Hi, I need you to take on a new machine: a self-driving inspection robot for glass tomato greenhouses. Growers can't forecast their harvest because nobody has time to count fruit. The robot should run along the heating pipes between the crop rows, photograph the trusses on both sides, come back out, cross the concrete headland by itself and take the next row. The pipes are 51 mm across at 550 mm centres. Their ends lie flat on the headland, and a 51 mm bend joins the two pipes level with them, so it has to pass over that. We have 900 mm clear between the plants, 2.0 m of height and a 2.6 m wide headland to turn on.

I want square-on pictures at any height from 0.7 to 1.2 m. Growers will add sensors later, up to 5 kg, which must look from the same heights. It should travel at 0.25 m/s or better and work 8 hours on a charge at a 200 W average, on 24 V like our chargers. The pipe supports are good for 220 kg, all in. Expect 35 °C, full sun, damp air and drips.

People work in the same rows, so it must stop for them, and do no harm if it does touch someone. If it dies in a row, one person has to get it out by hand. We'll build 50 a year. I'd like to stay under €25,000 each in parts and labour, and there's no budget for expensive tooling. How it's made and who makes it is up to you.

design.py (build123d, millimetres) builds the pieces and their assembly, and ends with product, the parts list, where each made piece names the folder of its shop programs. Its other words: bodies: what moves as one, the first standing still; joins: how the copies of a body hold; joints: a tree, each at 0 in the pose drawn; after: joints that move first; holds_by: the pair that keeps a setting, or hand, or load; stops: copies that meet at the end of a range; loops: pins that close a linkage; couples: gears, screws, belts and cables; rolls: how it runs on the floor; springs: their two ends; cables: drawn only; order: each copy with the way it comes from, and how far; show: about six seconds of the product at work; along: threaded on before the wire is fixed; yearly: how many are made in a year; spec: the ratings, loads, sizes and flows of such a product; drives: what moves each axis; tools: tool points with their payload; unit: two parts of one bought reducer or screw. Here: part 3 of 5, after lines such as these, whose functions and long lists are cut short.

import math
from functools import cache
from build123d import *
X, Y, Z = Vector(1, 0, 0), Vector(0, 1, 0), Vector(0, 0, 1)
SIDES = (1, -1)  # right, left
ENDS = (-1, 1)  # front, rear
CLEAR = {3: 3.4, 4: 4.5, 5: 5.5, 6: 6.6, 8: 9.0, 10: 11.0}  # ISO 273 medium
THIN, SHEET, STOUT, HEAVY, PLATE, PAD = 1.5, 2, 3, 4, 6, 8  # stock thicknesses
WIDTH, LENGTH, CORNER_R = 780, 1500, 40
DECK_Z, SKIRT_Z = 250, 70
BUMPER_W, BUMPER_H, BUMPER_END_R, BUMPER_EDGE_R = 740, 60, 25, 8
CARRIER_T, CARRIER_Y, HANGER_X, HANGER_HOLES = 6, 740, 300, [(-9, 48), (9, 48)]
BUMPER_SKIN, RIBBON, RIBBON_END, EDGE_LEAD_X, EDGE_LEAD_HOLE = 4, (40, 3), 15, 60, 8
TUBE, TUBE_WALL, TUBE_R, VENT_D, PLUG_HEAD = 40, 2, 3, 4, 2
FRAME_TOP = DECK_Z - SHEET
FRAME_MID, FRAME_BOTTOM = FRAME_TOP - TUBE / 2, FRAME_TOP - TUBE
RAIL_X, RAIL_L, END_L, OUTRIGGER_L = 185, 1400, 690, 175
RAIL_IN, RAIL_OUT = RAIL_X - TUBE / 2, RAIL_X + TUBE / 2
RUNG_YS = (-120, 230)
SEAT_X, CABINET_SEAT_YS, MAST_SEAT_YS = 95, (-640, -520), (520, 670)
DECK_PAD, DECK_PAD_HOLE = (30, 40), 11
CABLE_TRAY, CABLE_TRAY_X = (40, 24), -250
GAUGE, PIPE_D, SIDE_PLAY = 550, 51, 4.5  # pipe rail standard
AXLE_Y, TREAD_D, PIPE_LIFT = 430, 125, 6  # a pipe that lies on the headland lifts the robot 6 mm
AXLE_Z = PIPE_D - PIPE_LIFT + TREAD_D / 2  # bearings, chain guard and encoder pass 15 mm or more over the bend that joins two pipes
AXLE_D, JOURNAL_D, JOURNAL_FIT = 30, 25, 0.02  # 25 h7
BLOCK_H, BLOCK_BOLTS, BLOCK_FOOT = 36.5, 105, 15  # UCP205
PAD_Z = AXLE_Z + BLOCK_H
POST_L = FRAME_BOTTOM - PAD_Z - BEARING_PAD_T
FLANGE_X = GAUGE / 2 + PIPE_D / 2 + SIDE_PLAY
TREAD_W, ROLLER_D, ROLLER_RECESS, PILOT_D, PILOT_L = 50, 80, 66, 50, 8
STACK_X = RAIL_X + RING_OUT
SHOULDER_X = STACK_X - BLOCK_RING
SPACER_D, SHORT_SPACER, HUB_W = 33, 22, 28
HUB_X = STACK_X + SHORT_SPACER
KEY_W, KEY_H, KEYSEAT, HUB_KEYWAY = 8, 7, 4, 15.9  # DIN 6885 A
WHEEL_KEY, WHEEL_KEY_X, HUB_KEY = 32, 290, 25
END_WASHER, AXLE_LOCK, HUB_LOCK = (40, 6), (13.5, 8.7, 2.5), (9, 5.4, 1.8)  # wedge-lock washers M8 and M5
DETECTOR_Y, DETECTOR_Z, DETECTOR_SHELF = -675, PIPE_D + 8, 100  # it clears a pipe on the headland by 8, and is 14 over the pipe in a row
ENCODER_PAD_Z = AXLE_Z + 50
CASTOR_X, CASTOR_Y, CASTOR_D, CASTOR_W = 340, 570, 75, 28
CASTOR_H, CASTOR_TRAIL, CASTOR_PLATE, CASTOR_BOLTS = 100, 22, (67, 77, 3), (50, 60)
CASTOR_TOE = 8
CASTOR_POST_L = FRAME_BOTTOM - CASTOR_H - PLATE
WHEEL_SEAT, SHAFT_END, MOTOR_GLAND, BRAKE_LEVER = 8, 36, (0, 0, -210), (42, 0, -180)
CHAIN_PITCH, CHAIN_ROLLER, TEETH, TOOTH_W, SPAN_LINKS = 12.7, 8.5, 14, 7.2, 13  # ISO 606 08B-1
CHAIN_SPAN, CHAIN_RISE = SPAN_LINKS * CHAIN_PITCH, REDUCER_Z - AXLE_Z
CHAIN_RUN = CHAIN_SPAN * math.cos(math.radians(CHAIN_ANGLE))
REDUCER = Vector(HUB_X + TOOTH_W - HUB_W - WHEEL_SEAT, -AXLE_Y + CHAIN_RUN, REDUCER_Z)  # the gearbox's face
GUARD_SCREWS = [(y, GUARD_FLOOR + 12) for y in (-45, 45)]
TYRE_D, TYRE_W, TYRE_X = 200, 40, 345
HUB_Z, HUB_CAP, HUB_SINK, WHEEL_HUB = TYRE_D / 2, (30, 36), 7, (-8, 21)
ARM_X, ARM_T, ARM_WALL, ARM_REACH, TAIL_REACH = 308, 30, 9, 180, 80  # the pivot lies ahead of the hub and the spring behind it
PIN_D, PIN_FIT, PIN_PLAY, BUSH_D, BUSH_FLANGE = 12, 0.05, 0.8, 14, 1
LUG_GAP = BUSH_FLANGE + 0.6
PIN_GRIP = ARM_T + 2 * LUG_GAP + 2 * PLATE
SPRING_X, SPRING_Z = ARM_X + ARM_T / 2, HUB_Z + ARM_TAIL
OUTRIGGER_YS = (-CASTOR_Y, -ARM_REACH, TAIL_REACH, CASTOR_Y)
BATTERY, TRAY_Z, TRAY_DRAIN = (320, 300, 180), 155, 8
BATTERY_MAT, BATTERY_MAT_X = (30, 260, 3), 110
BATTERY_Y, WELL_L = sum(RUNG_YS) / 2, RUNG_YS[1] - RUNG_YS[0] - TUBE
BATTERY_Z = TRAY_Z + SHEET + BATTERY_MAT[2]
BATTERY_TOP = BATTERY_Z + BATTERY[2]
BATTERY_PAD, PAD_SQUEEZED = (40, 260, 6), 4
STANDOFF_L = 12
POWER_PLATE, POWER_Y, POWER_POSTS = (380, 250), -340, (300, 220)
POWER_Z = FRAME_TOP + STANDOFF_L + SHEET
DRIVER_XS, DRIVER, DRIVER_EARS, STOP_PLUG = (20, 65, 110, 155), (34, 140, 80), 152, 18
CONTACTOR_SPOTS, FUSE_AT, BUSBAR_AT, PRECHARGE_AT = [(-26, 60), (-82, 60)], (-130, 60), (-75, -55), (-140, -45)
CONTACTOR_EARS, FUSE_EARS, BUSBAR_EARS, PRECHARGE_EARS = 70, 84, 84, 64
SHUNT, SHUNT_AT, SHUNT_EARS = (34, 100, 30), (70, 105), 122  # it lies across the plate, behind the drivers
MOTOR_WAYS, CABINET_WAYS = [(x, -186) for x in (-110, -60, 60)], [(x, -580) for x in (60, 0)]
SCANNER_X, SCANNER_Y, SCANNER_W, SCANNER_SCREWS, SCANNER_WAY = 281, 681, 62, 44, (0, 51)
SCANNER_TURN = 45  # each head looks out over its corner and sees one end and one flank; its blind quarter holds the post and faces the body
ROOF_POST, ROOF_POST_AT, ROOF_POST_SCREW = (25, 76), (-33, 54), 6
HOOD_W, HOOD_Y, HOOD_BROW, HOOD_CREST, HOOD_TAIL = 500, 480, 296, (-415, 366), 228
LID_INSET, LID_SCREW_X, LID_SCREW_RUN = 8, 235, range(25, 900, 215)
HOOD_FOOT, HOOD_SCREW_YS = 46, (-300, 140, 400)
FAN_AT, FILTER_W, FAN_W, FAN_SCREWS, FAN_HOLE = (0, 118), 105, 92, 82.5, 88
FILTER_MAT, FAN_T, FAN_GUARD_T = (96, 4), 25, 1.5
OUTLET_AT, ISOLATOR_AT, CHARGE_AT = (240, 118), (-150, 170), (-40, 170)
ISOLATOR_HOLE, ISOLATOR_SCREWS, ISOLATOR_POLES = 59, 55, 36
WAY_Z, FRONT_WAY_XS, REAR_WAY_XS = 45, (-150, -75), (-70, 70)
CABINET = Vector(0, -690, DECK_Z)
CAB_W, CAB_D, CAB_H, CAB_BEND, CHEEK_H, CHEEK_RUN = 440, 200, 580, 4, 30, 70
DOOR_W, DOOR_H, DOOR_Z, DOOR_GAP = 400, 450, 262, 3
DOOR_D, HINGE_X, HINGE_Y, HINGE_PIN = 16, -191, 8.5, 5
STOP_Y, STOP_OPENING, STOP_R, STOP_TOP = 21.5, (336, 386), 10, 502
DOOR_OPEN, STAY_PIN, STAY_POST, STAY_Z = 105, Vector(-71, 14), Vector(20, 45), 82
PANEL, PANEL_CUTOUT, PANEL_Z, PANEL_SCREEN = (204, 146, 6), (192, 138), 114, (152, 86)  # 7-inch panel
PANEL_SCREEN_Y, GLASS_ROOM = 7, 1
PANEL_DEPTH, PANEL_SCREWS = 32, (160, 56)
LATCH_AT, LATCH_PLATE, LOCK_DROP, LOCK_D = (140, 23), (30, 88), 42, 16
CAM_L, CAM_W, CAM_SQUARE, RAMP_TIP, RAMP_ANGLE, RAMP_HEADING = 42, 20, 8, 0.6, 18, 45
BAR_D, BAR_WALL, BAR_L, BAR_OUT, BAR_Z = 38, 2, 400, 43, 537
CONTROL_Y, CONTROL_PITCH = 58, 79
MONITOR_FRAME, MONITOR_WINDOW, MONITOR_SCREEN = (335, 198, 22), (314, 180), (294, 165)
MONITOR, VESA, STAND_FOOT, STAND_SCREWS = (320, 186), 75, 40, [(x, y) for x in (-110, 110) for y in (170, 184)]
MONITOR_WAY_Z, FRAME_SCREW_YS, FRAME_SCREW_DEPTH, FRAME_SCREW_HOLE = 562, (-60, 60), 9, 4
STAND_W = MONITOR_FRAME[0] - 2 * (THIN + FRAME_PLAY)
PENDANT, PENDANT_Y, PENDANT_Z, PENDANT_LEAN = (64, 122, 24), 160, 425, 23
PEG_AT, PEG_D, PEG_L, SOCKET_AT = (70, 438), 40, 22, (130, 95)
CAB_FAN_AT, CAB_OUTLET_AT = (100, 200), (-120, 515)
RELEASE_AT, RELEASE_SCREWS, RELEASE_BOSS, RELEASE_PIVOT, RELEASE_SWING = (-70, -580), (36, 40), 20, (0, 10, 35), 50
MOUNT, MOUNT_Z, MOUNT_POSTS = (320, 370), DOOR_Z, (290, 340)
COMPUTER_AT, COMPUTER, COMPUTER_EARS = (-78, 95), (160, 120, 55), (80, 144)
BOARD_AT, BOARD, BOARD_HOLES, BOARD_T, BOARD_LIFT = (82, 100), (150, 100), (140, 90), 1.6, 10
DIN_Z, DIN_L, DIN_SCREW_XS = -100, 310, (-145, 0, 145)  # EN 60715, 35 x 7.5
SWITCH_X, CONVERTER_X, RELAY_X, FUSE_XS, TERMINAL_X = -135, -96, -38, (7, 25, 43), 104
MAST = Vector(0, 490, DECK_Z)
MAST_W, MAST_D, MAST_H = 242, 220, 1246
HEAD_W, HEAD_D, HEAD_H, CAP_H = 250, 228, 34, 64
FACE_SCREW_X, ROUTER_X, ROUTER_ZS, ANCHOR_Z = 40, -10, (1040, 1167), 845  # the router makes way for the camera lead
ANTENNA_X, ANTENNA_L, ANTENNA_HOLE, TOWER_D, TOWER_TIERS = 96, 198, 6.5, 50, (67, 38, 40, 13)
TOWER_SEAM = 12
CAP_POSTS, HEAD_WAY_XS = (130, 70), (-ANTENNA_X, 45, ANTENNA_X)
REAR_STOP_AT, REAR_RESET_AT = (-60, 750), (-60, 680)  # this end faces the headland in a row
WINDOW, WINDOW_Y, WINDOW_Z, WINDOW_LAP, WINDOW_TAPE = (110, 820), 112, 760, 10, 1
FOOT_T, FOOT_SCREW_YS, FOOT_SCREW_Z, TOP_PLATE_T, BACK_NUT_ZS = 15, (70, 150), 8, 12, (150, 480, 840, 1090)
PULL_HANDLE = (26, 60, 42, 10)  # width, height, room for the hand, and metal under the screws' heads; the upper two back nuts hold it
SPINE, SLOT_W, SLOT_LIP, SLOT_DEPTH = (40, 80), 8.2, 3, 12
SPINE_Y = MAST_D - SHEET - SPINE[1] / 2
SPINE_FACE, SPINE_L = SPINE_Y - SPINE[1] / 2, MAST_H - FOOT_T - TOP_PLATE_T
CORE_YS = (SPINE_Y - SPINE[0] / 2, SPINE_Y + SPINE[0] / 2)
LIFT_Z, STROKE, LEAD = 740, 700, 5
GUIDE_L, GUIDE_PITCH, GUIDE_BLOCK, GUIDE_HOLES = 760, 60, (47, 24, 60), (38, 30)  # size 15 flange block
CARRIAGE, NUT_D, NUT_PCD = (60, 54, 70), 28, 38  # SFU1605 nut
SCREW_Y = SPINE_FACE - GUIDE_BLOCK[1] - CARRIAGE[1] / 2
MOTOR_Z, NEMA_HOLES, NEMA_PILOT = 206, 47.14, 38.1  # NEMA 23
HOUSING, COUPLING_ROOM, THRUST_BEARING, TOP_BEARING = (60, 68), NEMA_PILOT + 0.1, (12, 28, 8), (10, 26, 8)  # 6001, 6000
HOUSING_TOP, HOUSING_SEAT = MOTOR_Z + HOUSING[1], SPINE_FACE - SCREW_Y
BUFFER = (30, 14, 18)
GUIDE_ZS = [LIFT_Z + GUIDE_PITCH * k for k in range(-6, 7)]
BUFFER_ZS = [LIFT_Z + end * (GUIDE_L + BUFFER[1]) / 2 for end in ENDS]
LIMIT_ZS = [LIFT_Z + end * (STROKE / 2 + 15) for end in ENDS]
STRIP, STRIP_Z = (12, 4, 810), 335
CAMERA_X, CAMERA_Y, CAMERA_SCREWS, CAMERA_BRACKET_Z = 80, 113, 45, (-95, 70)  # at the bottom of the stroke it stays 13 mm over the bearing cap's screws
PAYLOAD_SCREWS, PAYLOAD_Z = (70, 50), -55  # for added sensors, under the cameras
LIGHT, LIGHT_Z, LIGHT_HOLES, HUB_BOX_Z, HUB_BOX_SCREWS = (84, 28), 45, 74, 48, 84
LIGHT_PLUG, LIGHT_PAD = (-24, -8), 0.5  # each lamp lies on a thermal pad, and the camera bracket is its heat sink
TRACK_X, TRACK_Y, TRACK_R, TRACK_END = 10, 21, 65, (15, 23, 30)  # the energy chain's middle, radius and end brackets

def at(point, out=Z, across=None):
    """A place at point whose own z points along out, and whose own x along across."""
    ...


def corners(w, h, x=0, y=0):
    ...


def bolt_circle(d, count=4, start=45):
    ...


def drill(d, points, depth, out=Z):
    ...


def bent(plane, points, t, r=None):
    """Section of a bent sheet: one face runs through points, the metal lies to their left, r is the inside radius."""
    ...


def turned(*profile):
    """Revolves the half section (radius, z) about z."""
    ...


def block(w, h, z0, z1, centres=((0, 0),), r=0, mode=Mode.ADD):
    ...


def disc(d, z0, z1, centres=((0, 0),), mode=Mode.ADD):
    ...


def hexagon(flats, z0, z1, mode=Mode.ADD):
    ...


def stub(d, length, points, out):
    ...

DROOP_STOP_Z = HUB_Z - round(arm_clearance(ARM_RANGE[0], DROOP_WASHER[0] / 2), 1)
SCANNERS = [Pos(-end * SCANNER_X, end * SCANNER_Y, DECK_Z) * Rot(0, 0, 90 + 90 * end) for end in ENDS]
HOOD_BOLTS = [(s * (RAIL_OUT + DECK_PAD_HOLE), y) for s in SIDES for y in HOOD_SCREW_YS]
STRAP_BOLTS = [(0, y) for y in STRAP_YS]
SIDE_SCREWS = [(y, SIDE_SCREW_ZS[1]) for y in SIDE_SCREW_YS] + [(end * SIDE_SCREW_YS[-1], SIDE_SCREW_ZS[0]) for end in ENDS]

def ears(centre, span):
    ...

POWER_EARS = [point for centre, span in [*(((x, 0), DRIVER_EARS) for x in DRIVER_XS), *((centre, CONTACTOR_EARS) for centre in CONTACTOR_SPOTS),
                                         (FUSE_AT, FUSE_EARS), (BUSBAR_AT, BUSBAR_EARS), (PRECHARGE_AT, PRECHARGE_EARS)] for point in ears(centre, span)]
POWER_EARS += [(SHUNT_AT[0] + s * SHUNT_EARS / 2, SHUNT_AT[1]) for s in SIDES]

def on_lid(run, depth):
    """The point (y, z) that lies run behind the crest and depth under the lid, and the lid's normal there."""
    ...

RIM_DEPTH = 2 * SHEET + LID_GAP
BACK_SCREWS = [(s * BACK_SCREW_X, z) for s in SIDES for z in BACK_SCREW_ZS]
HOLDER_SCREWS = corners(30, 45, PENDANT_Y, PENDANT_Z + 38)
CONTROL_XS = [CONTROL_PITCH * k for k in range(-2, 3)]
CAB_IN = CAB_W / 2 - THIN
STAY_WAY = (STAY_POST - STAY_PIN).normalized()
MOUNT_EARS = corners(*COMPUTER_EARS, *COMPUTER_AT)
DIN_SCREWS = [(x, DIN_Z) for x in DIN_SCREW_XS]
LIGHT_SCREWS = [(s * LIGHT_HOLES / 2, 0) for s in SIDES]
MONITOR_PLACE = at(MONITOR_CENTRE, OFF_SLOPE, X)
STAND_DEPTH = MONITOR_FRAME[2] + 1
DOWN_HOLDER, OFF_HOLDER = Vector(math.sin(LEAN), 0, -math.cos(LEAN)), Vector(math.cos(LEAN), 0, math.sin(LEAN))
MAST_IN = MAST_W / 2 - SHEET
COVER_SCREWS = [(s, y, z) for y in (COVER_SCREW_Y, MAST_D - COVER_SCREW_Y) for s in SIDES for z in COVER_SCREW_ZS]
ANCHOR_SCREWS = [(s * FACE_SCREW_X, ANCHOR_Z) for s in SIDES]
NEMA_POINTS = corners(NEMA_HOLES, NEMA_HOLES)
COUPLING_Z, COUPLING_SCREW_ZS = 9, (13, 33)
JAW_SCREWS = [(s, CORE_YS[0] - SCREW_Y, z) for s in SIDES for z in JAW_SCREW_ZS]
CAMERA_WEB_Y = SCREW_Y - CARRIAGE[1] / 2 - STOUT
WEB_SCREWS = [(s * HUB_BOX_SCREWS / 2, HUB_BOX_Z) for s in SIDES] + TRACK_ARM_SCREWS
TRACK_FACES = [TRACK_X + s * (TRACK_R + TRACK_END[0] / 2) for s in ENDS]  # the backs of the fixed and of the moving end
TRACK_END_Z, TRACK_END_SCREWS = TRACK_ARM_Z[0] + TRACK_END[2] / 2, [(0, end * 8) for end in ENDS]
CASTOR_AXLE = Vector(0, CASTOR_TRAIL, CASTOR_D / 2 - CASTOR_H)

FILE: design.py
def eared(w, l, h, span):
    """A case on a base strip with two screw holes."""
    with BuildPart() as case:
        block(w, l, 0, h, r=2)
        block(min(w, 24), span + 12, 0, 3, r=2)
        drill(CLEAR[4], ears((0, 0), span), 3)
    return case.part


def make_servo_driver():
    w, l, h = DRIVER
    with BuildPart() as driver:
        add(eared(w, l, h, DRIVER_EARS))
        block(18, 22, h, h + 10, [(0, y) for y in (-52, -15, STOP_PLUG, 50)], 1)
        block(5, l, 12, h - 50, [(w / 2, 0)], mode=Mode.SUBTRACT)
        block(5, l, h - 42, h - 24, [(w / 2, 0)], mode=Mode.SUBTRACT)
    return driver.part


def make_contactor():
    with BuildPart() as contactor:
        add(eared(44, 56, 12, CONTACTOR_EARS))
        disc(44, 12, 56)
        disc(10, 56, 66, ears((0, 0), 26))
    return contactor.part


def make_precharge_relay():
    return eared(30, 50, 18, PRECHARGE_EARS)


def make_shunt_regulator():
    return eared(*SHUNT, SHUNT_EARS)


def make_main_fuse():
    with BuildPart() as holder:
        add(eared(30, 70, 28, FUSE_EARS))
        disc(12, 28, 38, ears((0, 0), 50))
    return holder.part


def make_busbar():
    with BuildPart() as busbar:
        add(eared(80, 70, 44, BUSBAR_EARS))
        block(74, 20, 44, 46, [(0, y) for y in (-22, 0, 22)], 1)
    return busbar.part


def make_fan_filter():
    with BuildPart() as grille:
        block(FILTER_W, FILTER_W, 0, 9, r=6)
        block(FILTER_W - 30, 5, 0, 9, [(0, 9 * k) for k in range(-4, 5)], mode=Mode.SUBTRACT)
        drill(FILTER_MAT[0], [(0, 0)], FILTER_MAT[1])
        drill(4, corners(FAN_SCREWS, FAN_SCREWS), 9)
    return grille.part


def make_filter_mat():
    with BuildPart() as mat:
        disc(FILTER_MAT[0], 0, FILTER_MAT[1])
    return mat.part


def make_fan():
    with BuildPart() as fan:
        block(FAN_W, FAN_W, 0, FAN_T, r=5)
        drill(FAN_HOLE, [(0, 0)], FAN_T)
        drill(CLEAR[4], corners(FAN_SCREWS, FAN_SCREWS), FAN_T)
        disc(34, 0, 24)
        block(FAN_HOLE + 2, 4, 0, 3)
        block(4, FAN_HOLE + 2, 0, 3)
        with Locations(*[Rot(0, 0, 360 * k / 7) * Pos(28, 0, 14) * Rot(50, 0, 0) for k in range(7)]):
            Box(27, 20, 1.2)
    return fan.part


def make_fan_guard():
    with BuildPart() as guard:
        with BuildSketch():
            RectangleRounded(FAN_W, FAN_W, 5)
            for k in range(5):
                Circle(FAN_HOLE / 2 - 6 * k, mode=Mode.SUBTRACT)
                Circle(FAN_HOLE / 2 - 6 * k - 4.8)
            Rectangle(FAN_W, 2)
            Rectangle(2, FAN_W)
        extrude(amount=FAN_GUARD_T)
        drill(CLEAR[4], corners(FAN_SCREWS, FAN_SCREWS), FAN_GUARD_T)
    return guard.part


@cache
def make_button_body():
    """A 22 mm panel control: bezel, threaded barrel and contact block."""
    with BuildPart() as body:
        turned((0, 8), (13, 8), (15, 6), (15, 0), (11, 0), (11, -16), (9.5, -16), (9.5, -38), (0, -38))
    return body.part


def make_start_cap():
    with BuildPart() as cap:
        turned((0, 8), (12.5, 8), (12.5, 19), (10, 22), (0, 23))
    return cap.part


def make_key_head():
    with BuildPart() as key:
        disc(20, 8, 18)
        with BuildSketch(Plane.XZ):
            with Locations((0, 31)):
                SlotOverall(28, 14, rotation=90)
            with Locations((0, 39)):
                Circle(2, mode=Mode.SUBTRACT)
        extrude(amount=1.5, both=True)
    return key.part


def make_selector_knob():
    with BuildPart() as knob:
        disc(24, 8, 16)
        block(9, 26, 16, 31, r=3)
    return knob.part


def make_stop_mushroom():
    with BuildPart() as head:
        turned((0, 8), (10, 8), (10, 17), (16, 18), (20, 28), (20, 31), (15, 34), (0, 35))
    return head.part


def make_battery_gauge():
    with BuildPart() as gauge:
        block(52, 28, 0, 5, r=3)
        block(42, 16, 4.5, 5, mode=Mode.SUBTRACT)
        disc(22, -16, 0)
        disc(19, -38, -16)
    return gauge.part


def make_isolator():
    """Mounted from behind the wall."""
    with BuildPart() as isolator:
        block(72, 72, -32, -SHEET, r=8)
        disc(ISOLATOR_HOLE - 1, -SHEET, 4)
        block(12, 50, 4, 20, r=5)
        disc(10, -46, -32, ears((0, 0), ISOLATOR_POLES))
        drill(4, [(*point, -SHEET) for point in corners(ISOLATOR_SCREWS, ISOLATOR_SCREWS)], 8)
    return isolator.part


def make_panel_socket():
    with BuildPart() as socket:
        turned((0, 24), (6, 24), (9, 18), (9, 14), (12, 14), (12, 3), (14, 3), (14, 0), (11, 0), (11, -14), (8, -14), (8, -20), (0, -20))
    return socket.part


def make_touch_panel():
    w, h, proud = PANEL
    with BuildPart() as panel:
        block(w, h, 0, proud, r=5)
        chamfer(panel.edges().group_by(Axis.Z)[-1], 1.5)
        block(*[side + 2 * GLASS_ROOM for side in PANEL_SCREEN], proud - 2, proud, [(0, PANEL_SCREEN_Y)], mode=Mode.SUBTRACT)
        block(w, 1.5, proud - 1, proud, [(0, -51)], mode=Mode.SUBTRACT)
        block(PANEL_CUTOUT[0] - 1, PANEL_CUTOUT[1] - 1, -PANEL_DEPTH, 0, r=2)
        drill(4, [(*point, -PANEL_DEPTH) for point in corners(*PANEL_SCREWS)], 8)
    return panel.part


def make_glass(size):
    with BuildPart() as glass:
        block(*size, 0, 1)
    return glass.part


def make_monitor():
    with BuildPart() as monitor:
        block(*MONITOR, -STAND_DEPTH, -THIN, r=3)
        block(*[side + 2 * GLASS_ROOM for side in MONITOR_SCREEN], -THIN - 1.5, 0, mode=Mode.SUBTRACT)
        drill(4, [(*point, -STAND_DEPTH) for point in corners(VESA, VESA)], 8)
    return monitor.part


def make_latch_body():
    """A quarter-turn cabinet lock: the spindle at the origin, the key cylinder under it."""
    w, h = LATCH_PLATE
    with BuildPart() as body:
        with BuildSketch():
            with Locations((0, 21 - h / 2)):
                SlotOverall(h, w, rotation=90)
        extrude(amount=4)
        disc(22, -16, 0)
        disc(LOCK_D, -14, 8, [(0, -LOCK_DROP)])
        block(2, 9, 5, 8, [(0, -LOCK_DROP)], mode=Mode.SUBTRACT)
        drill(12.1, [(0, 0)], 20)
        with BuildSketch(Plane.XY.offset(-16)):
            Polygon((-2, 2), (-2, -9.5), (6, -9.5), (9.5, -6), (9.5, 2), align=None)
            Circle(9.6, mode=Mode.INTERSECT)
        extrude(amount=3, mode=Mode.SUBTRACT)
    return body.part


CAM_DEPTH = STOP_Y + THIN


def make_latch_handle():
    with BuildPart() as handle:
        with BuildSketch(Plane.XY.offset(4.1)):
            with Locations((0, -9)):
                SlotOverall(42, 22, rotation=90)
        extrude(amount=8)
        fillet(handle.edges().group_by(Axis.Z)[-1], 3)
        disc(12, -CAM_DEPTH, 4.1)
        disc(18, -CAM_DEPTH, -16.1)
        block(9, 4, -16.2, -13.2, [(4.5, 0)])
        block(CAM_SQUARE, CAM_SQUARE, 0.2 - CAM_DEPTH - STOUT, -CAM_DEPTH)
        drill(5, [(0, 0, -CAM_DEPTH - STOUT)], 11)
    return handle.part


PENDANT_STOP, PENDANT_KNOBS = (0, 28), [(-14, -12), (14, -12), (0, -42)]
MAGNET, PENDANT_MAGNETS = (25, 5), [(0, -30), (0, 30)]


def make_pendant():
    w, l, h = PENDANT
    with BuildPart() as case:
        block(w, l, 0, h, r=8)
        fillet(case.edges().group_by(Axis.Z)[-1], 3)
        drill(MAGNET[0] + 0.1, PENDANT_MAGNETS, MAGNET[1])
    return case.part


def make_pendant_magnet():
    with BuildPart() as magnet:
        disc(MAGNET[0], 0, MAGNET[1])
    return magnet.part


def make_pendant_keys():
    """Its key plate with three toggles and a speed knob."""
    w, l, h = PENDANT
    with BuildPart() as keys:
        block(w - 10, l - 10, h, h + 1, r=5)
        disc(9, h, h + 7, PENDANT_KNOBS[:2] + [(0, 51)])
        disc(4, h, h + 17, PENDANT_KNOBS[:2] + [(0, 51)])
        disc(15, h, h + 13, PENDANT_KNOBS[2:])
    return keys.part


def make_pendant_relief():
    with BuildPart() as relief:
        turned((0, 0), (8, 0), (8, 10), (4.5, 26), (0, 26))
    return relief.part


def make_pendant_stop():
    with BuildPart() as head:
        turned((0, 4), (8, 4), (8, 9), (17, 11), (17, 17), (12, 22), (0, 24))
    return head.part


def make_stop_collar():
    with BuildPart() as collar:
        disc(30, 0, 4)
    return collar.part


RELEASE_BAR = (8, 14)


def make_release_base():
    """Three Bowden cables end in the boss under it; the faces of its slot stop the lever."""
    (_, y, z), (w, h) = RELEASE_PIVOT, RELEASE_BAR
    raised = Vector(-1, 0).rotate(Axis.Z, -RELEASE_SWING)
    heel = raised.rotate(Axis.Z, -90) * h / 2
    with BuildPart() as base:
        block(RELEASE_SCREWS[0] + 14, RELEASE_SCREWS[1] + 14, 0, STOUT, r=5)
        block(22, 44, STOUT, z + 24, r=3)
        disc(RELEASE_BOSS, -14, 0)
        with BuildSketch(Plane((0, y, z), x_dir=Y, z_dir=X)):
            Polygon((0, -h / 2), heel, heel + raised * 60, (-60, 0), (-60, -h / 2), align=None)
            Circle(h / 2 + 0.2)
            Circle(3, mode=Mode.SUBTRACT)
        extrude(amount=w / 2 + 0.1, both=True, mode=Mode.SUBTRACT)
        drill(CLEAR[4], corners(*RELEASE_SCREWS), STOUT)
    return base.part


def make_release_lever():
    """The origin is its pivot."""
    w, h = RELEASE_BAR
    with BuildPart() as lever:
        with BuildSketch(Plane.YZ):
            SlotCenterPoint((-20, 0), (0, 0), h)
            Circle(3.05, mode=Mode.SUBTRACT)
        extrude(amount=w / 2, both=True)
        stub(18, 52, [(0, -38, 0)], -Y)
    return lever.part

def make_computer():
    w, l, h = COMPUTER
    with BuildPart() as case:
        block(w, l, 0, h, r=3)
        block(COMPUTER_EARS[0] + 20, COMPUTER_EARS[1] + 14, 0, 2, r=3)
        block(5, l, h - 12, h, [(10 * k, 0) for k in range(-7, 8)], mode=Mode.SUBTRACT)
        drill(CLEAR[4], corners(*COMPUTER_EARS), 2)
        block(14, 6, 14, 26, [(24 * k, -l / 2 - 2) for k in range(-2, 3)])
    return case.part


def make_din_rail():
    with BuildPart() as rail:
        extrude(bent(Plane.YZ, [(-17.5, 6.5), (-13.5, 6.5), (-13.5, 0), (13.5, 0), (13.5, 6.5), (17.5, 6.5)], 1, 0.5), amount=DIN_L / 2, both=True)
        drill(CLEAR[4], [(x, 0) for x in DIN_SCREW_XS], 1)
    return rail.part


def din_module(w, l, h):
    """A case whose sprung foot catches behind the rail's lips."""
    with BuildPart() as module:
        block(w, l, 7.5, h)
        block(w, 14, h - 14, h, [(0, end * (l / 2 - 7)) for end in ENDS], mode=Mode.SUBTRACT)
        for end in ENDS:
            with BuildSketch(Plane.YZ):
                Polygon(*[(end * y, z) for y, z in ((17.5, 7.5), (17.5, 6.5), (17, 6.5), (17.7, 4), (19, 4), (19, 7.5))], align=None)
            extrude(amount=w / 2, both=True)
    return module.part


DIN_MODULES = {"Network switch": (30, 100, 80), "Converter": (40, 90, 85), "Safety relay": (67.5, 100, 100), "Fuse holder": (17.5, 80, 64),
               "Terminal block": (100, 60, 48)}


def make_tower_base():
    with BuildPart() as base:
        r, top = TOWER_D / 2, TOWER_TIERS[0]
        turned((0, 0), (r, 0), (r, TOWER_SEAM - 1), (r - 1, TOWER_SEAM), (r, TOWER_SEAM + 1), (r, top), (0, top))
        disc(22, -10, 0)
    return base.part


def make_tower_tier(height):
    with BuildPart() as tier:
        disc(TOWER_D, 0, height)
        chamfer(tier.edges().group_by(Axis.Z)[-1], 1)
    return tier.part


def make_antenna():
    with BuildPart() as antenna:
        turned((0, -10), (3.175, -10), (3.175, 0), (6.5, 0), (6.5, 40), (6, 44), (5.5, 120), (3.2, ANTENNA_L - 3), (1.5, ANTENNA_L), (0, ANTENNA_L))
    return antenna.part


def make_router():
    span = ROUTER_ZS[1] - ROUTER_ZS[0]
    with BuildPart() as router:
        block(2 * FACE_SCREW_X + 20, span + 20, 0, 27, r=4)
        drill(4, corners(2 * FACE_SCREW_X, span), 8)
        stub(8, 8, [(s * 30, span / 2 + 9, 16) for s in SIDES], Y)
    return router.part


def make_pull_handle():
    """z = 0 lies on the mast's back; the screws go in from the front, through both legs."""
    (w, proud, room, foot), span = PULL_HANDLE, BACK_NUT_ZS[3] - BACK_NUT_ZS[2]
    with BuildPart() as handle:
        block(w, span + w, 0, proud, r=10)
        block(w + 2, span - w, 0, room, mode=Mode.SUBTRACT)
        with Locations(*[(0, end * span / 2, proud) for end in ENDS]):
            CounterBoreHole(CLEAR[5] / 2, 5, proud - foot)
    return handle.part


# ---------------------------------------------------------------- Bought lift parts, in the mast's x and y


def make_guide_rail():
    holes = [at((0, -15, z - LIFT_Z), -Y) for z in GUIDE_ZS]
    with BuildPart() as rail:
        block(15, 15, -GUIDE_L / 2, GUIDE_L / 2, [(0, -7.5)])
        block(3, 4, -GUIDE_L / 2, GUIDE_L / 2, [(s * 7.5, -9) for s in SIDES], mode=Mode.SUBTRACT)
        with Locations(*holes):
            CounterBoreHole(CLEAR[4] / 2, 3.75, 5.3)
    return rail.part


def make_guide_block():
    w, h, l = GUIDE_BLOCK
    with BuildPart() as slider:
        block(34, h - 4.3, -l / 2, l / 2, [(0, -(h + 4.3) / 2)])
        block(w, 10, -20, 20, [(0, 5 - h)])
        block(15.1, 15.05, -l / 2, l / 2, [(0, -7.525)], mode=Mode.SUBTRACT)
        block(2, 3.9, -l / 2, l / 2, [(s * 7.05, -9) for s in SIDES])
        drill(5, [(x, -h, z) for x, z in corners(*GUIDE_HOLES)], 10, Y)
    return slider.part


def make_buffer():
    w, h, d = BUFFER
    with BuildPart() as buffer:
        block(w, h, 0, d, r=2)
        with Locations((0, 0, d)):
            CounterBoreHole(CLEAR[4] / 2, 4, d - 12)
    return buffer.part


def make_limit_switch():
    """z = 0 lies on the spine's side; the head looks at the guide block's flange."""
    with BuildPart() as switch:
        block(30, 20, 0, 8, [(-3, 0)], 2)
        block(30, 14, 5.5, 14, [(-27, 0)], 2)
        drill(CLEAR[4], [(0, 0)], 8)
    return switch.part


MOTOR_L, MOTOR_FLANGE = 135, 5


def make_lift_motor():
    with BuildPart() as motor:
        block(57, 57, -90, 0, r=5)
        block(12, 12, -90, -MOTOR_FLANGE, corners(49, 49), mode=Mode.SUBTRACT)
        disc(54, -MOTOR_L, -90)
        disc(NEMA_PILOT, 0, 1.6)
        stub(14, 10, [(26, 0, -115)], X)
        drill(8.1, [(0, 0, 1.6)], 50)
        drill(5.2, NEMA_POINTS, MOTOR_FLANGE)
    return motor.part


def make_lift_rotor():
    with BuildPart() as shaft:
        disc(8, -48, 21)
    return shaft.part


def make_coupling():
    with BuildPart() as coupling:
        disc(25, 0, 30)
        drill(8, [(0, 0)], 14)
        drill(10, [(0, 0, 30)], 16)
        block(26, 1, 0, 9, [(14, 0)], mode=Mode.SUBTRACT)
        block(26, 1, 21, 30, [(14, 0)], mode=Mode.SUBTRACT)
    return coupling.part


SCREW_TOP = MAST_H - TOP_PLATE_T + 3 - HOUSING_TOP


def make_ball_screw():
    """z = 0 is the shoulder on the lower bearings; the ends are machined as for BK12 and BF12 units."""
    with BuildPart() as screw:
        turned((0, -42), (5, -42), (5, -28), (6, -28), (6, 0), (8, 0), (8, SCREW_TOP - 4), (7, SCREW_TOP), (5, SCREW_TOP), (5, SCREW_TOP + 8), (0, SCREW_TOP + 8))
    return screw.part


def make_ball_nut():
    with BuildPart() as nut:
        with BuildSketch():
            Circle(24)
            Rectangle(48, 40, mode=Mode.INTERSECT)
        extrude(amount=-10)
        disc(NUT_D, 0, 40)
        drill(16.1, [(0, 0)], 50)
        drill(CLEAR[5], bolt_circle(NUT_PCD), 10)
    return nut.part


def make_lock_nut():
    with BuildPart() as nut:
        disc(16.5, 0, 2)
        hexagon(17, 2, 8)
        drill(12, [(0, 0)], 8)
    return nut.part


CAMERA_HOLES = [(s * CAMERA_SCREWS / 2, 0) for s in SIDES]


def make_camera():
    with BuildPart() as camera:
        with BuildSketch():
            SlotOverall(90, 26)
        extrude(amount=25)
        drill(13, [(x, 0, 25) for x in (-22, 0, 22)], 1.5)
        drill(3, CAMERA_HOLES, 4)
    return camera.part


def make_thermal_pad():
    with BuildPart() as pad:
        block(*LIGHT, 0, LIGHT_PAD)
        drill(CLEAR[3], LIGHT_SCREWS, LIGHT_PAD)
    return pad.part


def make_chain_end():
    """z = 0 is its back; the chain runs along its y."""
    h, w, l = TRACK_END
    with BuildPart() as end:
        block(w, l, 0, h, r=1)
        block(w - 6, l, 3, h - 2, mode=Mode.SUBTRACT)
        drill(3, TRACK_END_SCREWS, 3)
    return end.part


def make_camera_hub():
    with BuildPart() as hub:
        block(HUB_BOX_SCREWS - 10, 36, 0, 20, r=3)
        block(HUB_BOX_SCREWS + 10, 14, 0, 2, r=3)
        drill(CLEAR[3], [(s * HUB_BOX_SCREWS / 2, 0) for s in SIDES], 2)
    return hub.part


# ---------------------------------------------------------------- Where each copy goes

def on(places, *shifts):
    """Each shift (a place or a point) in each of the places."""
    places = places if isinstance(places, list) else [places]
    return [place * (shift if isinstance(shift, Location) else Pos(*shift)) for place in places for shift in shifts]


def under(points, z=0):
    """Places at points whose own z points down."""
    return [at((*point, z), -Z, X) for point in points]


def over(points, z=0):
    return [Pos(*point, z) for point in points]


WHEELS = [at((0, end * AXLE_Y, AXLE_Z), X * s, Z) for end in ENDS for s in SIDES]  # front right, front left, rear right, rear left
HUB_ENDS, PLAIN_ENDS = WHEELS[::3], WHEELS[1:3]  # the sprocket is on the right, the encoder on the left
CASTOR_POINTS = [(s * CASTOR_X, end * CASTOR_Y) for s in SIDES for end in ENDS]
CASTORS = over(CASTOR_POINTS, CASTOR_H)
CASTOR_SEATS = [castor * Rot(0, 0, -math.copysign(CASTOR_TOE, x)) for castor, (x, _) in zip(CASTORS, CASTOR_POINTS)]
BLOCK_POINTS = [(s * RAIL_X, end * AXLE_Y + e * BLOCK_BOLTS / 2) for end in ENDS for s in SIDES for e in ENDS]
PLATE_PLACE, REDUCER_PLACE = at(REDUCER + X * PLATE, X, Y), at(REDUCER, X, -Y)
ARMS = [at((s * ARM_X, 0, HUB_Z), X * s, -Y) for s in SIDES]
HUBS = on(ARMS, (0, 0, TYRE_X - ARM_X))
PIVOTS = [at((s * (ARM_X - LUG_GAP - PLATE), -ARM_REACH, HUB_Z), X * -s, Z) for s in SIDES]  # they draw out inward, clear of the skirt
SPRING_POINTS = [(s * SPRING_X, TAIL_REACH) for s in SIDES]
DETECTORS = [Pos(s * GAUGE / 2, DETECTOR_Y, 0) for s in SIDES]
ENCODER_EAR = (-RAIL_OUT - DECK_PAD_HOLE, AXLE_Y + BLOCK_BOLTS / 2)
HALVES = [Rot(0, 0, 90 + 90 * end) for end in ENDS]
BUMPERS = on(HALVES, (0, -CARRIER_Y, SKIRT_Z))
FLANKS = on(HALVES, (WIDTH / 2, 0, SKIRT_Z))
SIDE_SPOTS = on(FLANKS, *[at((0, *point), X) for point in SIDE_SCREWS])
HANGERS = on(BUMPERS, *[(s * HANGER_X, TUBE / 2) for s in SIDES])
DECK, POWER, CAB, TOWER = Pos(0, 0, DECK_Z), Pos(0, POWER_Y, POWER_Z), Pos(CABINET), Pos(MAST)
LID_SPOTS = [DECK * at((s * LID_SCREW_X, *point), normal, X) for s in SIDES for point, normal in (on_lid(run, 0) for run in LID_SCREW_RUN)]
VENTS = [DECK * at((s * HOOD_W / 2, *spot), X * s, Y) for s, spot in ((-1, FAN_AT), (1, OUTLET_AT))]
HOOD_FITTINGS = [DECK * at((HOOD_W / 2, *spot), X, Y) for spot in (ISOLATOR_AT, CHARGE_AT)]
DOOR = CAB * at((0, 0, DOOR_Z), -Y, X)
LATCH, TOUCH = DOOR * Pos(*LATCH_AT), DOOR * Pos(0, PANEL_Z)
CONTROLS = [CAB * Pos(x, CONTROL_Y, CAB_H) for x in CONTROL_XS]
SCREEN = CAB * MONITOR_PLACE
KNEE = Vector(CAB_W / 2, PENDANT_Y, PENDANT_Z)
HAND_UNIT = CAB * at(KNEE + DOWN_HOLDER * (PENDANT[1] / 2 + 4) + OFF_HOLDER * STOUT, OFF_HOLDER, Y)
SOCKET = CAB * at((CAB_W / 2, *SOCKET_AT), X)
RELEASE = Pos(*RELEASE_AT, DECK_Z + HEAVY)
REAR_STOP, REAR_RESET = [TOWER * at((x, MAST_D, z), Y, X) for x, z in (REAR_STOP_AT, REAR_RESET_AT)]
BACK_Y = CAB_D + SHEET
CAB_VENTS = [CAB * at((CAB_W / 2, *CAB_FAN_AT), X, Y), CAB * at((CAB_OUTLET_AT[0], BACK_Y, CAB_OUTLET_AT[1]), Y, X)]
FANS = on(VENTS[0], *under([(0, 0)], -SHEET)) + on(CAB_VENTS[0], *under([(0, 0)], -THIN))
GEAR = CAB * at((0, BACK_Y - STANDOFF_L - SHEET, MOUNT_Z), -Y, X)
HINGE_ZS = (DOOR_Z - DOOR_H / 2 - 1 - HEAVY, DOOR_Z + DOOR_H / 2 + 1)
STAY_ENDS = [CAB * Pos(end + Z * STAY_Z) for end in (STAY_PIN, STAY_POST)]
LIFT_AXIS, SLIDE = TOWER * Pos(0, SCREW_Y, 0), TOWER * Pos(0, 0, LIFT_Z)
CAMERAS = [SLIDE * at((s * CAMERA_X, CAMERA_Y, 0), X * s, Y * s) for s in SIDES]
CAMERA_HUB = SLIDE * at((0, CAMERA_WEB_Y, HUB_BOX_Z), -Y, X)
LIMITS = [TOWER * at((SPINE[0] / 2, CORE_YS[0], z), X, Y) for z in LIMIT_ZS]
JAW_SPOTS = on(LIFT_AXIS, *[at((s * SPINE[0] / 2, y, MOTOR_Z + z), X * s, Y) for s, y, z in JAW_SCREWS])
WEB_SPOTS = on(SLIDE, *[at((x, CAMERA_WEB_Y, z), -Y, X) for x, z in WEB_SCREWS])
TRACK_ENDS = [TOWER * at((TRACK_FACES[0], TRACK_Y, ANCHOR_Z), X, Y), SLIDE * at((TRACK_FACES[1], TRACK_Y, TRACK_END_Z), -X, Y)]
WINDOWS = [TOWER * at((s * MAST_IN, WINDOW_Y, WINDOW_Z), X * -s, Y) for s in SIDES]
HEAD = TOWER * Pos(0, MAST_D / 2, MAST_H + SHEET)
CAP = HEAD * Pos(0, 0, CAP_H)
TIER_ZS = [sum(TOWER_TIERS[:k]) for k in (1, 2, 3)]
THRUST_RINGS = on(LIFT_AXIS, *[(0, 0, HOUSING_TOP - k * THRUST_BEARING[2]) for k in (1, 2)])
TOP_RINGS = on(LIFT_AXIS, (0, 0, HOUSING_TOP + SCREW_TOP))

PLACES = {
    "Long rail": [Pos(s * RAIL_X, 0, FRAME_MID) * Rot(0, 0, 90) for s in SIDES],
    "End member": [Pos(0, end * (RAIL_L + TUBE) / 2, FRAME_MID) for end in ENDS],
    "Rung": [Pos(0, y, FRAME_MID) for y in RUNG_YS],
    "Outrigger": [Pos(s * (RAIL_OUT + OUTRIGGER_L / 2), y, FRAME_MID) for s in SIDES for y in OUTRIGGER_YS],
    "Bearing post": [Pos(x, y, FRAME_BOTTOM - POST_L / 2) * Rot(0, math.copysign(90, x), 0) for x, y in BLOCK_POINTS],
    "Bearing pad": [Pos(s * RAIL_X, end * AXLE_Y, PAD_Z) for end in ENDS for s in SIDES],
    "Castor post": [Pos(x, y, FRAME_BOTTOM - CASTOR_POST_L / 2) * Rot(0, math.copysign(90, x), 0) for x, y in CASTOR_POINTS],
    "Castor pad": CASTOR_SEATS,
    "Cable tray": [Pos(CABLE_TRAY_X, 0, FRAME_BOTTOM - CABLE_TRAY[1])],
    "Seat bar": [Pos(0, y, FRAME_TOP - PAD) for y in CABINET_SEAT_YS + MAST_SEAT_YS],
    "Deck pad": [*[at((s * RAIL_OUT, y, FRAME_TOP - PAD), Z, X * s) for s in SIDES for y in HOOD_SCREW_YS],
                 *[at((0, y + end * TUBE / 2, FRAME_TOP - PAD), Z, Y * end) for end, y in zip(ENDS, RUNG_YS)],
                 at((-RAIL_OUT, ENCODER_EAR[1], ENCODER_PAD_Z), Z, -X)],
    "Motor plate": [PLATE_PLACE],
    "Reducer ring": on(PLATE_PLACE, (0, 0, -PLATE)),
    "Pivot lug": [at((s * x, -ARM_REACH, HUB_Z), X * s, Y * s) for s in SIDES for x in (ARM_X - LUG_GAP - PLATE, ARM_X + ARM_T + LUG_GAP)],
    "Bumper hanger": HANGERS,
    "Jack pad": HANGERS,
    "Bumper beam": on(BUMPERS, (0, TUBE / 2, BUMPER_H / 2)),
    "Detector bracket": [at((s * RAIL_OUT, DETECTOR_Y, DETECTOR_SHELF), Z, X * s) for s in SIDES],
    "Battery tray": under([(0, BATTERY_Y)], TRAY_Z),
    "Spring post": over(SPRING_POINTS, DROOP_STOP_Z),
    "Droop washer": under(SPRING_POINTS, DROOP_STOP_Z),
    "Tube plug": [*[at((s * END_L / 2, end * (RAIL_L + TUBE) / 2, FRAME_MID), X * s, Y) for end in ENDS for s in SIDES],
                  *[at((s * (RAIL_OUT + OUTRIGGER_L), y, FRAME_MID), X * s, Y) for s in SIDES for y in OUTRIGGER_YS]],
    "Castor plate": CASTOR_SEATS,
    "Castor fork": CASTORS,
    "Castor wheel": on(CASTORS, at(CASTOR_AXLE, X)),
    "Axle": HUB_ENDS,
    "Pillow block": on(WHEELS, (0, 0, RAIL_X)),
    "Bearing insert": on(WHEELS, (0, 0, SHOULDER_X)),
    "Short spacer": on(HUB_ENDS, (0, 0, STACK_X), (0, 0, HUB_X + HUB_W)),
    "Long spacer": on(PLAIN_ENDS, (0, 0, STACK_X)),
    "Wheel key": on(WHEELS, (JOURNAL_D / 2 - KEYSEAT, 0, WHEEL_KEY_X)),
    "Hub key": on(HUB_ENDS, (JOURNAL_D / 2 - KEYSEAT, 0, HUB_X + HUB_W / 2)),
    "Rail roller": on(WHEELS, (0, 0, FLANGE_X)),
    "Tread band": on(WHEELS, (0, 0, FLANGE_X)),
    "Roller tread": on(WHEELS, (0, 0, FLANGE_X)),
    "Wheel flange": on(WHEELS, (0, 0, FLANGE_X)),
    "End washer": on(WHEELS, (0, 0, FLANGE_X + PILOT_L)),
    "Axle lock washer": on(WHEELS, (0, 0, FLANGE_X + PILOT_L + END_WASHER[1])),
    "Axle sprocket": on(HUB_ENDS[0], (0, 0, HUB_X)),
    "Encoder": on(HUB_ENDS[1], (0, 0, HUB_X)),
    "Encoder hub": on(HUB_ENDS[1], (0, 0, HUB_X)),
    "Rail gearmotor": [REDUCER_PLACE],
    "Reducer output": [at(REDUCER, X, Z)],
    "Motor sprocket": [at(REDUCER + X * (WHEEL_SEAT + HUB_W), -X, Z)],
    "Chain": [at((HUB_X + TOOTH_W / 2, -AXLE_Y, AXLE_Z), X, (0, CHAIN_RUN, CHAIN_RISE))],
    "Chain guard": [Pos(REDUCER + X * 2 * PLATE)],
    "Guard nut": on(PLATE_PLACE, *over(GUARD_SCREWS, PLATE + THIN)),
    "Swing arm": ARMS,
    "Pivot bush": on(ARMS, (ARM_REACH, 0, ARM_T), *under([(ARM_REACH, 0)])),
    "Pivot pin": PIVOTS,
    "Pivot clip": on(PIVOTS, (0, 0, -PIN_GRIP - PIN_PLAY - 1.22)),
    "Suspension spring": over(SPRING_POINTS, SPRING_Z),
    "Floor gearmotor": on(ARMS, (0, 0, ARM_T - ARM_WALL)),
    "Gearbox output": on(ARMS, (0, 0, ARM_T - ARM_WALL)),
    "Wheel centre": HUBS,
    "Tyre": HUBS,
    "Hub cap": on(HUBS, (0, 0, WHEEL_HUB[1])),
    "Hub lock washer": on(HUBS, (0, 0, WHEEL_HUB[1] + HUB_CAP[1] - HUB_SINK)),
    "Pipe detector": on(DETECTORS, (0, 0, DETECTOR_Z)),
    "Detector nut": on(DETECTORS, (0, 0, DETECTOR_SHELF + STOUT), *under([(0, 0)], DETECTOR_SHELF)),
    "Bumper carrier": BUMPERS,
    "Ribbon switch": on(BUMPERS, (0, -CARRIER_T, 0)),
    "Lead bush": on(BUMPERS, at((EDGE_LEAD_X, -CARRIER_T, BUMPER_H / 2), -Y)),
    "Bumper cushion": on(BUMPERS, (0, -CARRIER_T, 0)),
    "Deck": [DECK],
    "Skirt": on(HALVES, (0, 0, SKIRT_Z)),
    "Skirt nut": sorted(on(SIDE_SPOTS, *under([(0, 0)], -SHEET)), key=lambda place: place.position.Y),
    "Side panel": FLANKS,
    "Scanner base": SCANNERS,
    "Scanner optics": on(SCANNERS, Rot(0, 0, SCANNER_TURN)),
    "Scanner crown": on(SCANNERS, Rot(0, 0, SCANNER_TURN)),
    "Doubler": on(SCANNERS, (0, 0, -SHEET)),
    "Roof post": on(SCANNERS, ROOF_POST_AT),
    "Lead cover": SCANNERS,
    "Scanner roof": on(SCANNERS, (0, 0, ROOF_POST[1])),
    "Battery mat": over([(s * BATTERY_MAT_X, BATTERY_Y) for s in SIDES], TRAY_Z + SHEET),
    "Battery": [Pos(0, BATTERY_Y, BATTERY_Z)],
    "Battery strap": [DECK],
    "Battery pad": [Pos(0, BATTERY_Y, BATTERY_TOP + PAD_SQUEEZED)],
    "Plate standoff": over(corners(*POWER_POSTS, y=POWER_Y), FRAME_TOP) + on(GEAR, *over(corners(*MOUNT_POSTS), -STANDOFF_L - SHEET)),
    "Power plate": [POWER],
    "Power nut": on(POWER, *under(POWER_EARS, -SHEET)),
    "Servo driver": on(POWER, *[(x, 0) for x in DRIVER_XS[:3]]),
    "Stepper driver": on(POWER, (DRIVER_XS[3], 0)),
    "Contactor": on(POWER, *CONTACTOR_SPOTS),
    "Precharge relay": on(POWER, PRECHARGE_AT),
    "Shunt regulator": on(POWER, at(SHUNT_AT, Z, Y)),
    "Main fuse": on(POWER, FUSE_AT),
    "Busbar": on(POWER, BUSBAR_AT),
    "Hood right side": on(DECK, (HOOD_W / 2, 0)),
    "Hood left side": on(DECK, (-HOOD_W / 2, 0)),
    "Hood front": on(DECK, (0, SHEET - HOOD_Y)),
    "Hood rear": on(DECK, (0, HOOD_Y)),
    "Hood rim": [DECK],
    "Lid gasket": [DECK],
    "Hood lid": [DECK],
    "Lid nut": on(LID_SPOTS, *under([(0, 0)], -RIM_DEPTH)),
    "Deck washer": over(HOOD_BOLTS, DECK_Z + SHEET) + over(STRAP_BOLTS, DECK_Z + HEAVY),
    "Fan filter": VENTS + CAB_VENTS,
    "Filter mat": VENTS + CAB_VENTS,
    "Fan": FANS,
    "Fan guard": on(FANS, (0, 0, FAN_T)),
    "Isolator": HOOD_FITTINGS[:1],
    "Charging socket": HOOD_FITTINGS[1:],
    "Panel nut": on(HOOD_FITTINGS[1:] + CONTROLS + [CAP], *under([(0, 0)], -SHEET)) + on([SOCKET, LATCH], *under([(0, 0)], -THIN))
    + on([REAR_STOP, REAR_RESET], *under([(0, 0)], -SHEET)),
    "Floor entry": over(CABINET_WAYS, DECK_Z + HEAVY),
    "Cable entry": [*[CAB * at((x, BACK_Y, WAY_Z), Y, X) for x in FRONT_WAY_XS], *[TOWER * at((x, 0, WAY_Z), -Y, X) for x in REAR_WAY_XS]],
    "Hood entry": [DECK * at((x, end * HOOD_Y, WAY_Z), Y * end, X * -end) for end, xs in zip(ENDS, (FRONT_WAY_XS, REAR_WAY_XS)) for x in xs],
    "Small gland": on(SCANNERS, *under([SCANNER_WAY], -SHEET)),
    "Small gland nut": on(SCANNERS, SCANNER_WAY),
    "Large gland": over(MOTOR_WAYS, DECK_Z),
    "Large gland nut": under(MOTOR_WAYS, FRAME_TOP),
    "Grommet": [CAB * at((0, BACK_Y, MONITOR_WAY_Z), Y), *on(HEAD, *[(x, 0) for x in HEAD_WAY_XS]),
                *on(BUMPERS, at((EDGE_LEAD_X, TUBE, BUMPER_H / 2), Y))],
    "Cabinet shell": [CAB],
    "Cabinet top": on(CAB, (0, 0, CAB_H)),
    "Cabinet floor": [CAB],
    "Door stop": on(CAB, (0, STOP_Y, DOOR_Z)),
    "Hinge lug": on(CAB, *[(HINGE_X, HINGE_Y, z) for z in HINGE_ZS]),
    "Hinge pin": on(CAB, (HINGE_X, HINGE_Y, HINGE_ZS[0] - 1), (HINGE_X, HINGE_Y, HINGE_ZS[1] - 7)),
    "Hinge washer": on(CAB, (HINGE_X, HINGE_Y, HINGE_ZS[0] + HEAVY)),
    "Back nut": on(CAB, *[at((x, CAB_D - THIN, z), -Y) for x, z in BACK_SCREWS]),
    "Holder nut": on(CAB, *[at((CAB_IN, *point), -X) for point in HOLDER_SCREWS]),
    "Blanking plug": on(CAB, (HINGE_X, HINGE_Y, STOP_TOP)),
    "Seal lip": on(DOOR, (0, 0, -STOP_Y)),
    "Door gasket": on(DOOR, (0, 0, -THIN)),
    "Stay lug": STAY_ENDS[:1],
    "Stay post": on(CAB, STAY_POST + Z * HEAVY),
    "Stay bush": STAY_ENDS,
    "Door stay": on(STAY_ENDS[0], at((0, 0, 0.1), Z, STAY_WAY)),
    "Door": [DOOR],
    "Touch panel": [TOUCH],
    "Touch glass": on(TOUCH, (0, PANEL_SCREEN_Y, PANEL[2] - 2)),
    "Panel clamp": on(TOUCH, *[at((s * PANEL_SCREWS[0] / 2, 0, -PANEL_DEPTH), Z, X * s) for s in SIDES]),
    "Latch body": [LATCH],
    "Latch handle": [LATCH],
    "Latch cam": on(LATCH, (0, 0, -CAM_DEPTH - STOUT)),
    "Push bar": on(CAB, (0, -BAR_OUT, BAR_Z)),
    "Bar bracket": on(CAB, *[at((s * BAR_L / 2, 0, BAR_Z), X * s, -Y) for s in SIDES]),
    "Start button": [CONTROLS[0], REAR_RESET],
    "Start cap": [CONTROLS[0], REAR_RESET],
    "Key switch": CONTROLS[1:2],
    "Key head": CONTROLS[1:2],
    "Battery gauge": CONTROLS[2:3],
    "Selector": CONTROLS[3:4],
    "Selector knob": CONTROLS[3:4],
    "Stop button": [CONTROLS[4], REAR_STOP],
    "Stop mushroom": [CONTROLS[4], REAR_STOP],
    "Release base": [RELEASE],
    "Release lever": on(RELEASE, RELEASE_PIVOT),
    "Monitor stand": [SCREEN],
    "Stand nut": on(CAB, *over(STAND_SCREWS, CAB_H + SHEET)),
    "Frame nut": on(SCREEN, *[at((s * (STAND_W / 2 - SHEET), y, -FRAME_SCREW_DEPTH), X * -s) for s in SIDES for y in FRAME_SCREW_YS]),
    "Monitor": [SCREEN],
    "Monitor glass": on(SCREEN, (0, 0, -THIN - 1.5)),
    "Monitor frame": [SCREEN],
    "Pendant holder": on(CAB, KNEE),
    "Lead peg": on(CAB, at((CAB_W / 2, *PEG_AT), X)),
    "Pendant": [HAND_UNIT],
    "Pendant magnet": on(HAND_UNIT, *PENDANT_MAGNETS),
    "Pendant keys": [HAND_UNIT],
    "Pendant collar": on(HAND_UNIT, (*PENDANT_STOP, PENDANT[2] + 1)),
    "Pendant stop": on(HAND_UNIT, (*PENDANT_STOP, PENDANT[2] + 1)),
    "Pendant relief": on(HAND_UNIT, at((0, -PENDANT[1] / 2, PENDANT[2] / 2), -Y)),
    "Pendant socket": [SOCKET],
    "Cabinet back": on(CAB, (0, CAB_D)),
    "Mounting plate": [GEAR],
    "Mounting nut": on(GEAR, *under(MOUNT_EARS + DIN_SCREWS, -SHEET)),
    "Computer": on(GEAR, COMPUTER_AT),
    "Board standoff": on(GEAR, *over(corners(*BOARD_HOLES, *BOARD_AT), -SHEET)),
    "Interface board": on(GEAR, (*BOARD_AT, BOARD_LIFT - SHEET)),
    "DIN rail": on(GEAR, (0, DIN_Z)),
    "Network switch": on(GEAR, (SWITCH_X, DIN_Z)),
    "Converter": on(GEAR, (CONVERTER_X, DIN_Z)),
    "Safety relay": on(GEAR, (RELAY_X, DIN_Z)),

    "Fuse holder": on(GEAR, *[(x, DIN_Z) for x in FUSE_XS]),
    "Terminal block": on(GEAR, (TERMINAL_X, DIN_Z)),
    "Mast foot": [TOWER],
    "Mast spine": on(TOWER, (0, SPINE_Y, FOOT_T)),
    "Nut strip": on(TOWER, (0, SPINE_FACE + SLOT_LIP, STRIP_Z)),
    "Housing slot nut": on(TOWER, *[at((0, MAST_D - SHEET - SLOT_LIP, z), -Y, X) for z in BACK_NUT_ZS]),
    "Switch slot nut": on(LIMITS, *under([(0, 0)], -SLOT_LIP)),
    "Jaw slot nut": on(JAW_SPOTS, *under([(0, 0)], -SLOT_LIP)),
    "Limit switch": LIMITS,
    "Guide rail": on(SLIDE, (0, SPINE_FACE)),
    "Guide block": on(SLIDE, (0, SPINE_FACE)),
    "Buffer": on(TOWER, *[at((0, SPINE_FACE, z), -Y, X) for z in BUFFER_ZS]),
    "Lift motor": on(LIFT_AXIS, (0, 0, MOTOR_Z)),
    "Lift rotor": on(LIFT_AXIS, (0, 0, MOTOR_Z)),
    "Coupling": on(LIFT_AXIS, (0, 0, MOTOR_Z + COUPLING_Z)),
    "Bearing housing": on(LIFT_AXIS, (0, 0, MOTOR_Z)),
    "Bearing cap": on(LIFT_AXIS, (0, 0, HOUSING_TOP)),
    "Lower bearing outer": THRUST_RINGS,
    "Lower bearing inner": THRUST_RINGS,
    "Top bearing outer": TOP_RINGS,
    "Top bearing inner": TOP_RINGS,
    "Lock nut": on(THRUST_RINGS[1], *under([(0, 0)])),
    "Ball screw": on(LIFT_AXIS, (0, 0, HOUSING_TOP)),
    "Ball nut": on(SLIDE, (0, SCREW_Y, -CARRIAGE[2] / 2)),
    "Carriage": on(SLIDE, (0, SCREW_Y)),
    "Camera bracket": [SLIDE],
    "Camera": CAMERAS,
    "Camera hub": [CAMERA_HUB],
    "Hub box nut": on(WEB_SPOTS, *under([(0, 0)], -STOUT)),
    "Chain arm": [SLIDE],
    "Chain end": TRACK_ENDS,
    "Light nut": on(CAMERAS, *under([(x, LIGHT_Z) for x, _ in LIGHT_SCREWS], -STOUT)),
    "Payload nut": on(CAMERAS, *under(corners(*PAYLOAD_SCREWS, y=PAYLOAD_Z), -STOUT)),
    "Thermal pad": on(CAMERAS, (0, LIGHT_Z)),
    "Light board": on(CAMERAS, (0, LIGHT_Z, LIGHT_PAD)),
    "Top plate": on(LIFT_AXIS, (0, 0, MAST_H - TOP_PLATE_T)),
    "Mast back": [TOWER],
    "Mast side": on(TOWER, (MAST_IN, 0), (-MAST_W / 2, 0)),
    "Window gasket": WINDOWS,
    "Window": on(WINDOWS, (0, 0, WINDOW_TAPE)),
    "Mast cover": [TOWER],
    "Cover nut": on(TOWER, *[at((s * (MAST_IN - SHEET), y, z), X * -s) for s, y, z in COVER_SCREWS]),
    "Router": on(TOWER, at((ROUTER_X, SHEET, sum(ROUTER_ZS) / 2), Y, -X)),
    "Pull handle": on(TOWER, at((0, MAST_D, sum(BACK_NUT_ZS[2:]) / 2), Y, X)),
    "Cable anchor": on(TOWER, (0, 0, ANCHOR_Z)),
    "Anchor nut": on(TOWER, *[at((x, 2 * SHEET, z), Y) for x, z in ANCHOR_SCREWS]),
    "Mast head": [HEAD],
    "Head nut": on(HEAD, *under(corners(*CAP_POSTS), -SHEET)),
    "Cap spacer": on(HEAD, *corners(*CAP_POSTS)),
    "Mast cap": [CAP],
    "Tower base": [CAP],
    "Green tier": on(CAP, (0, 0, TIER_ZS[0])),
    "Red tier": on(CAP, (0, 0, TIER_ZS[1])),
    "Tower lid": on(CAP, (0, 0, TIER_ZS[2])),
    "Antenna": on(CAP, *[(s * ANTENNA_X, 0) for s in SIDES]),
    "Antenna nut": on(CAP, *under([(s * ANTENNA_X, 0) for s in SIDES], -SHEET)),
}
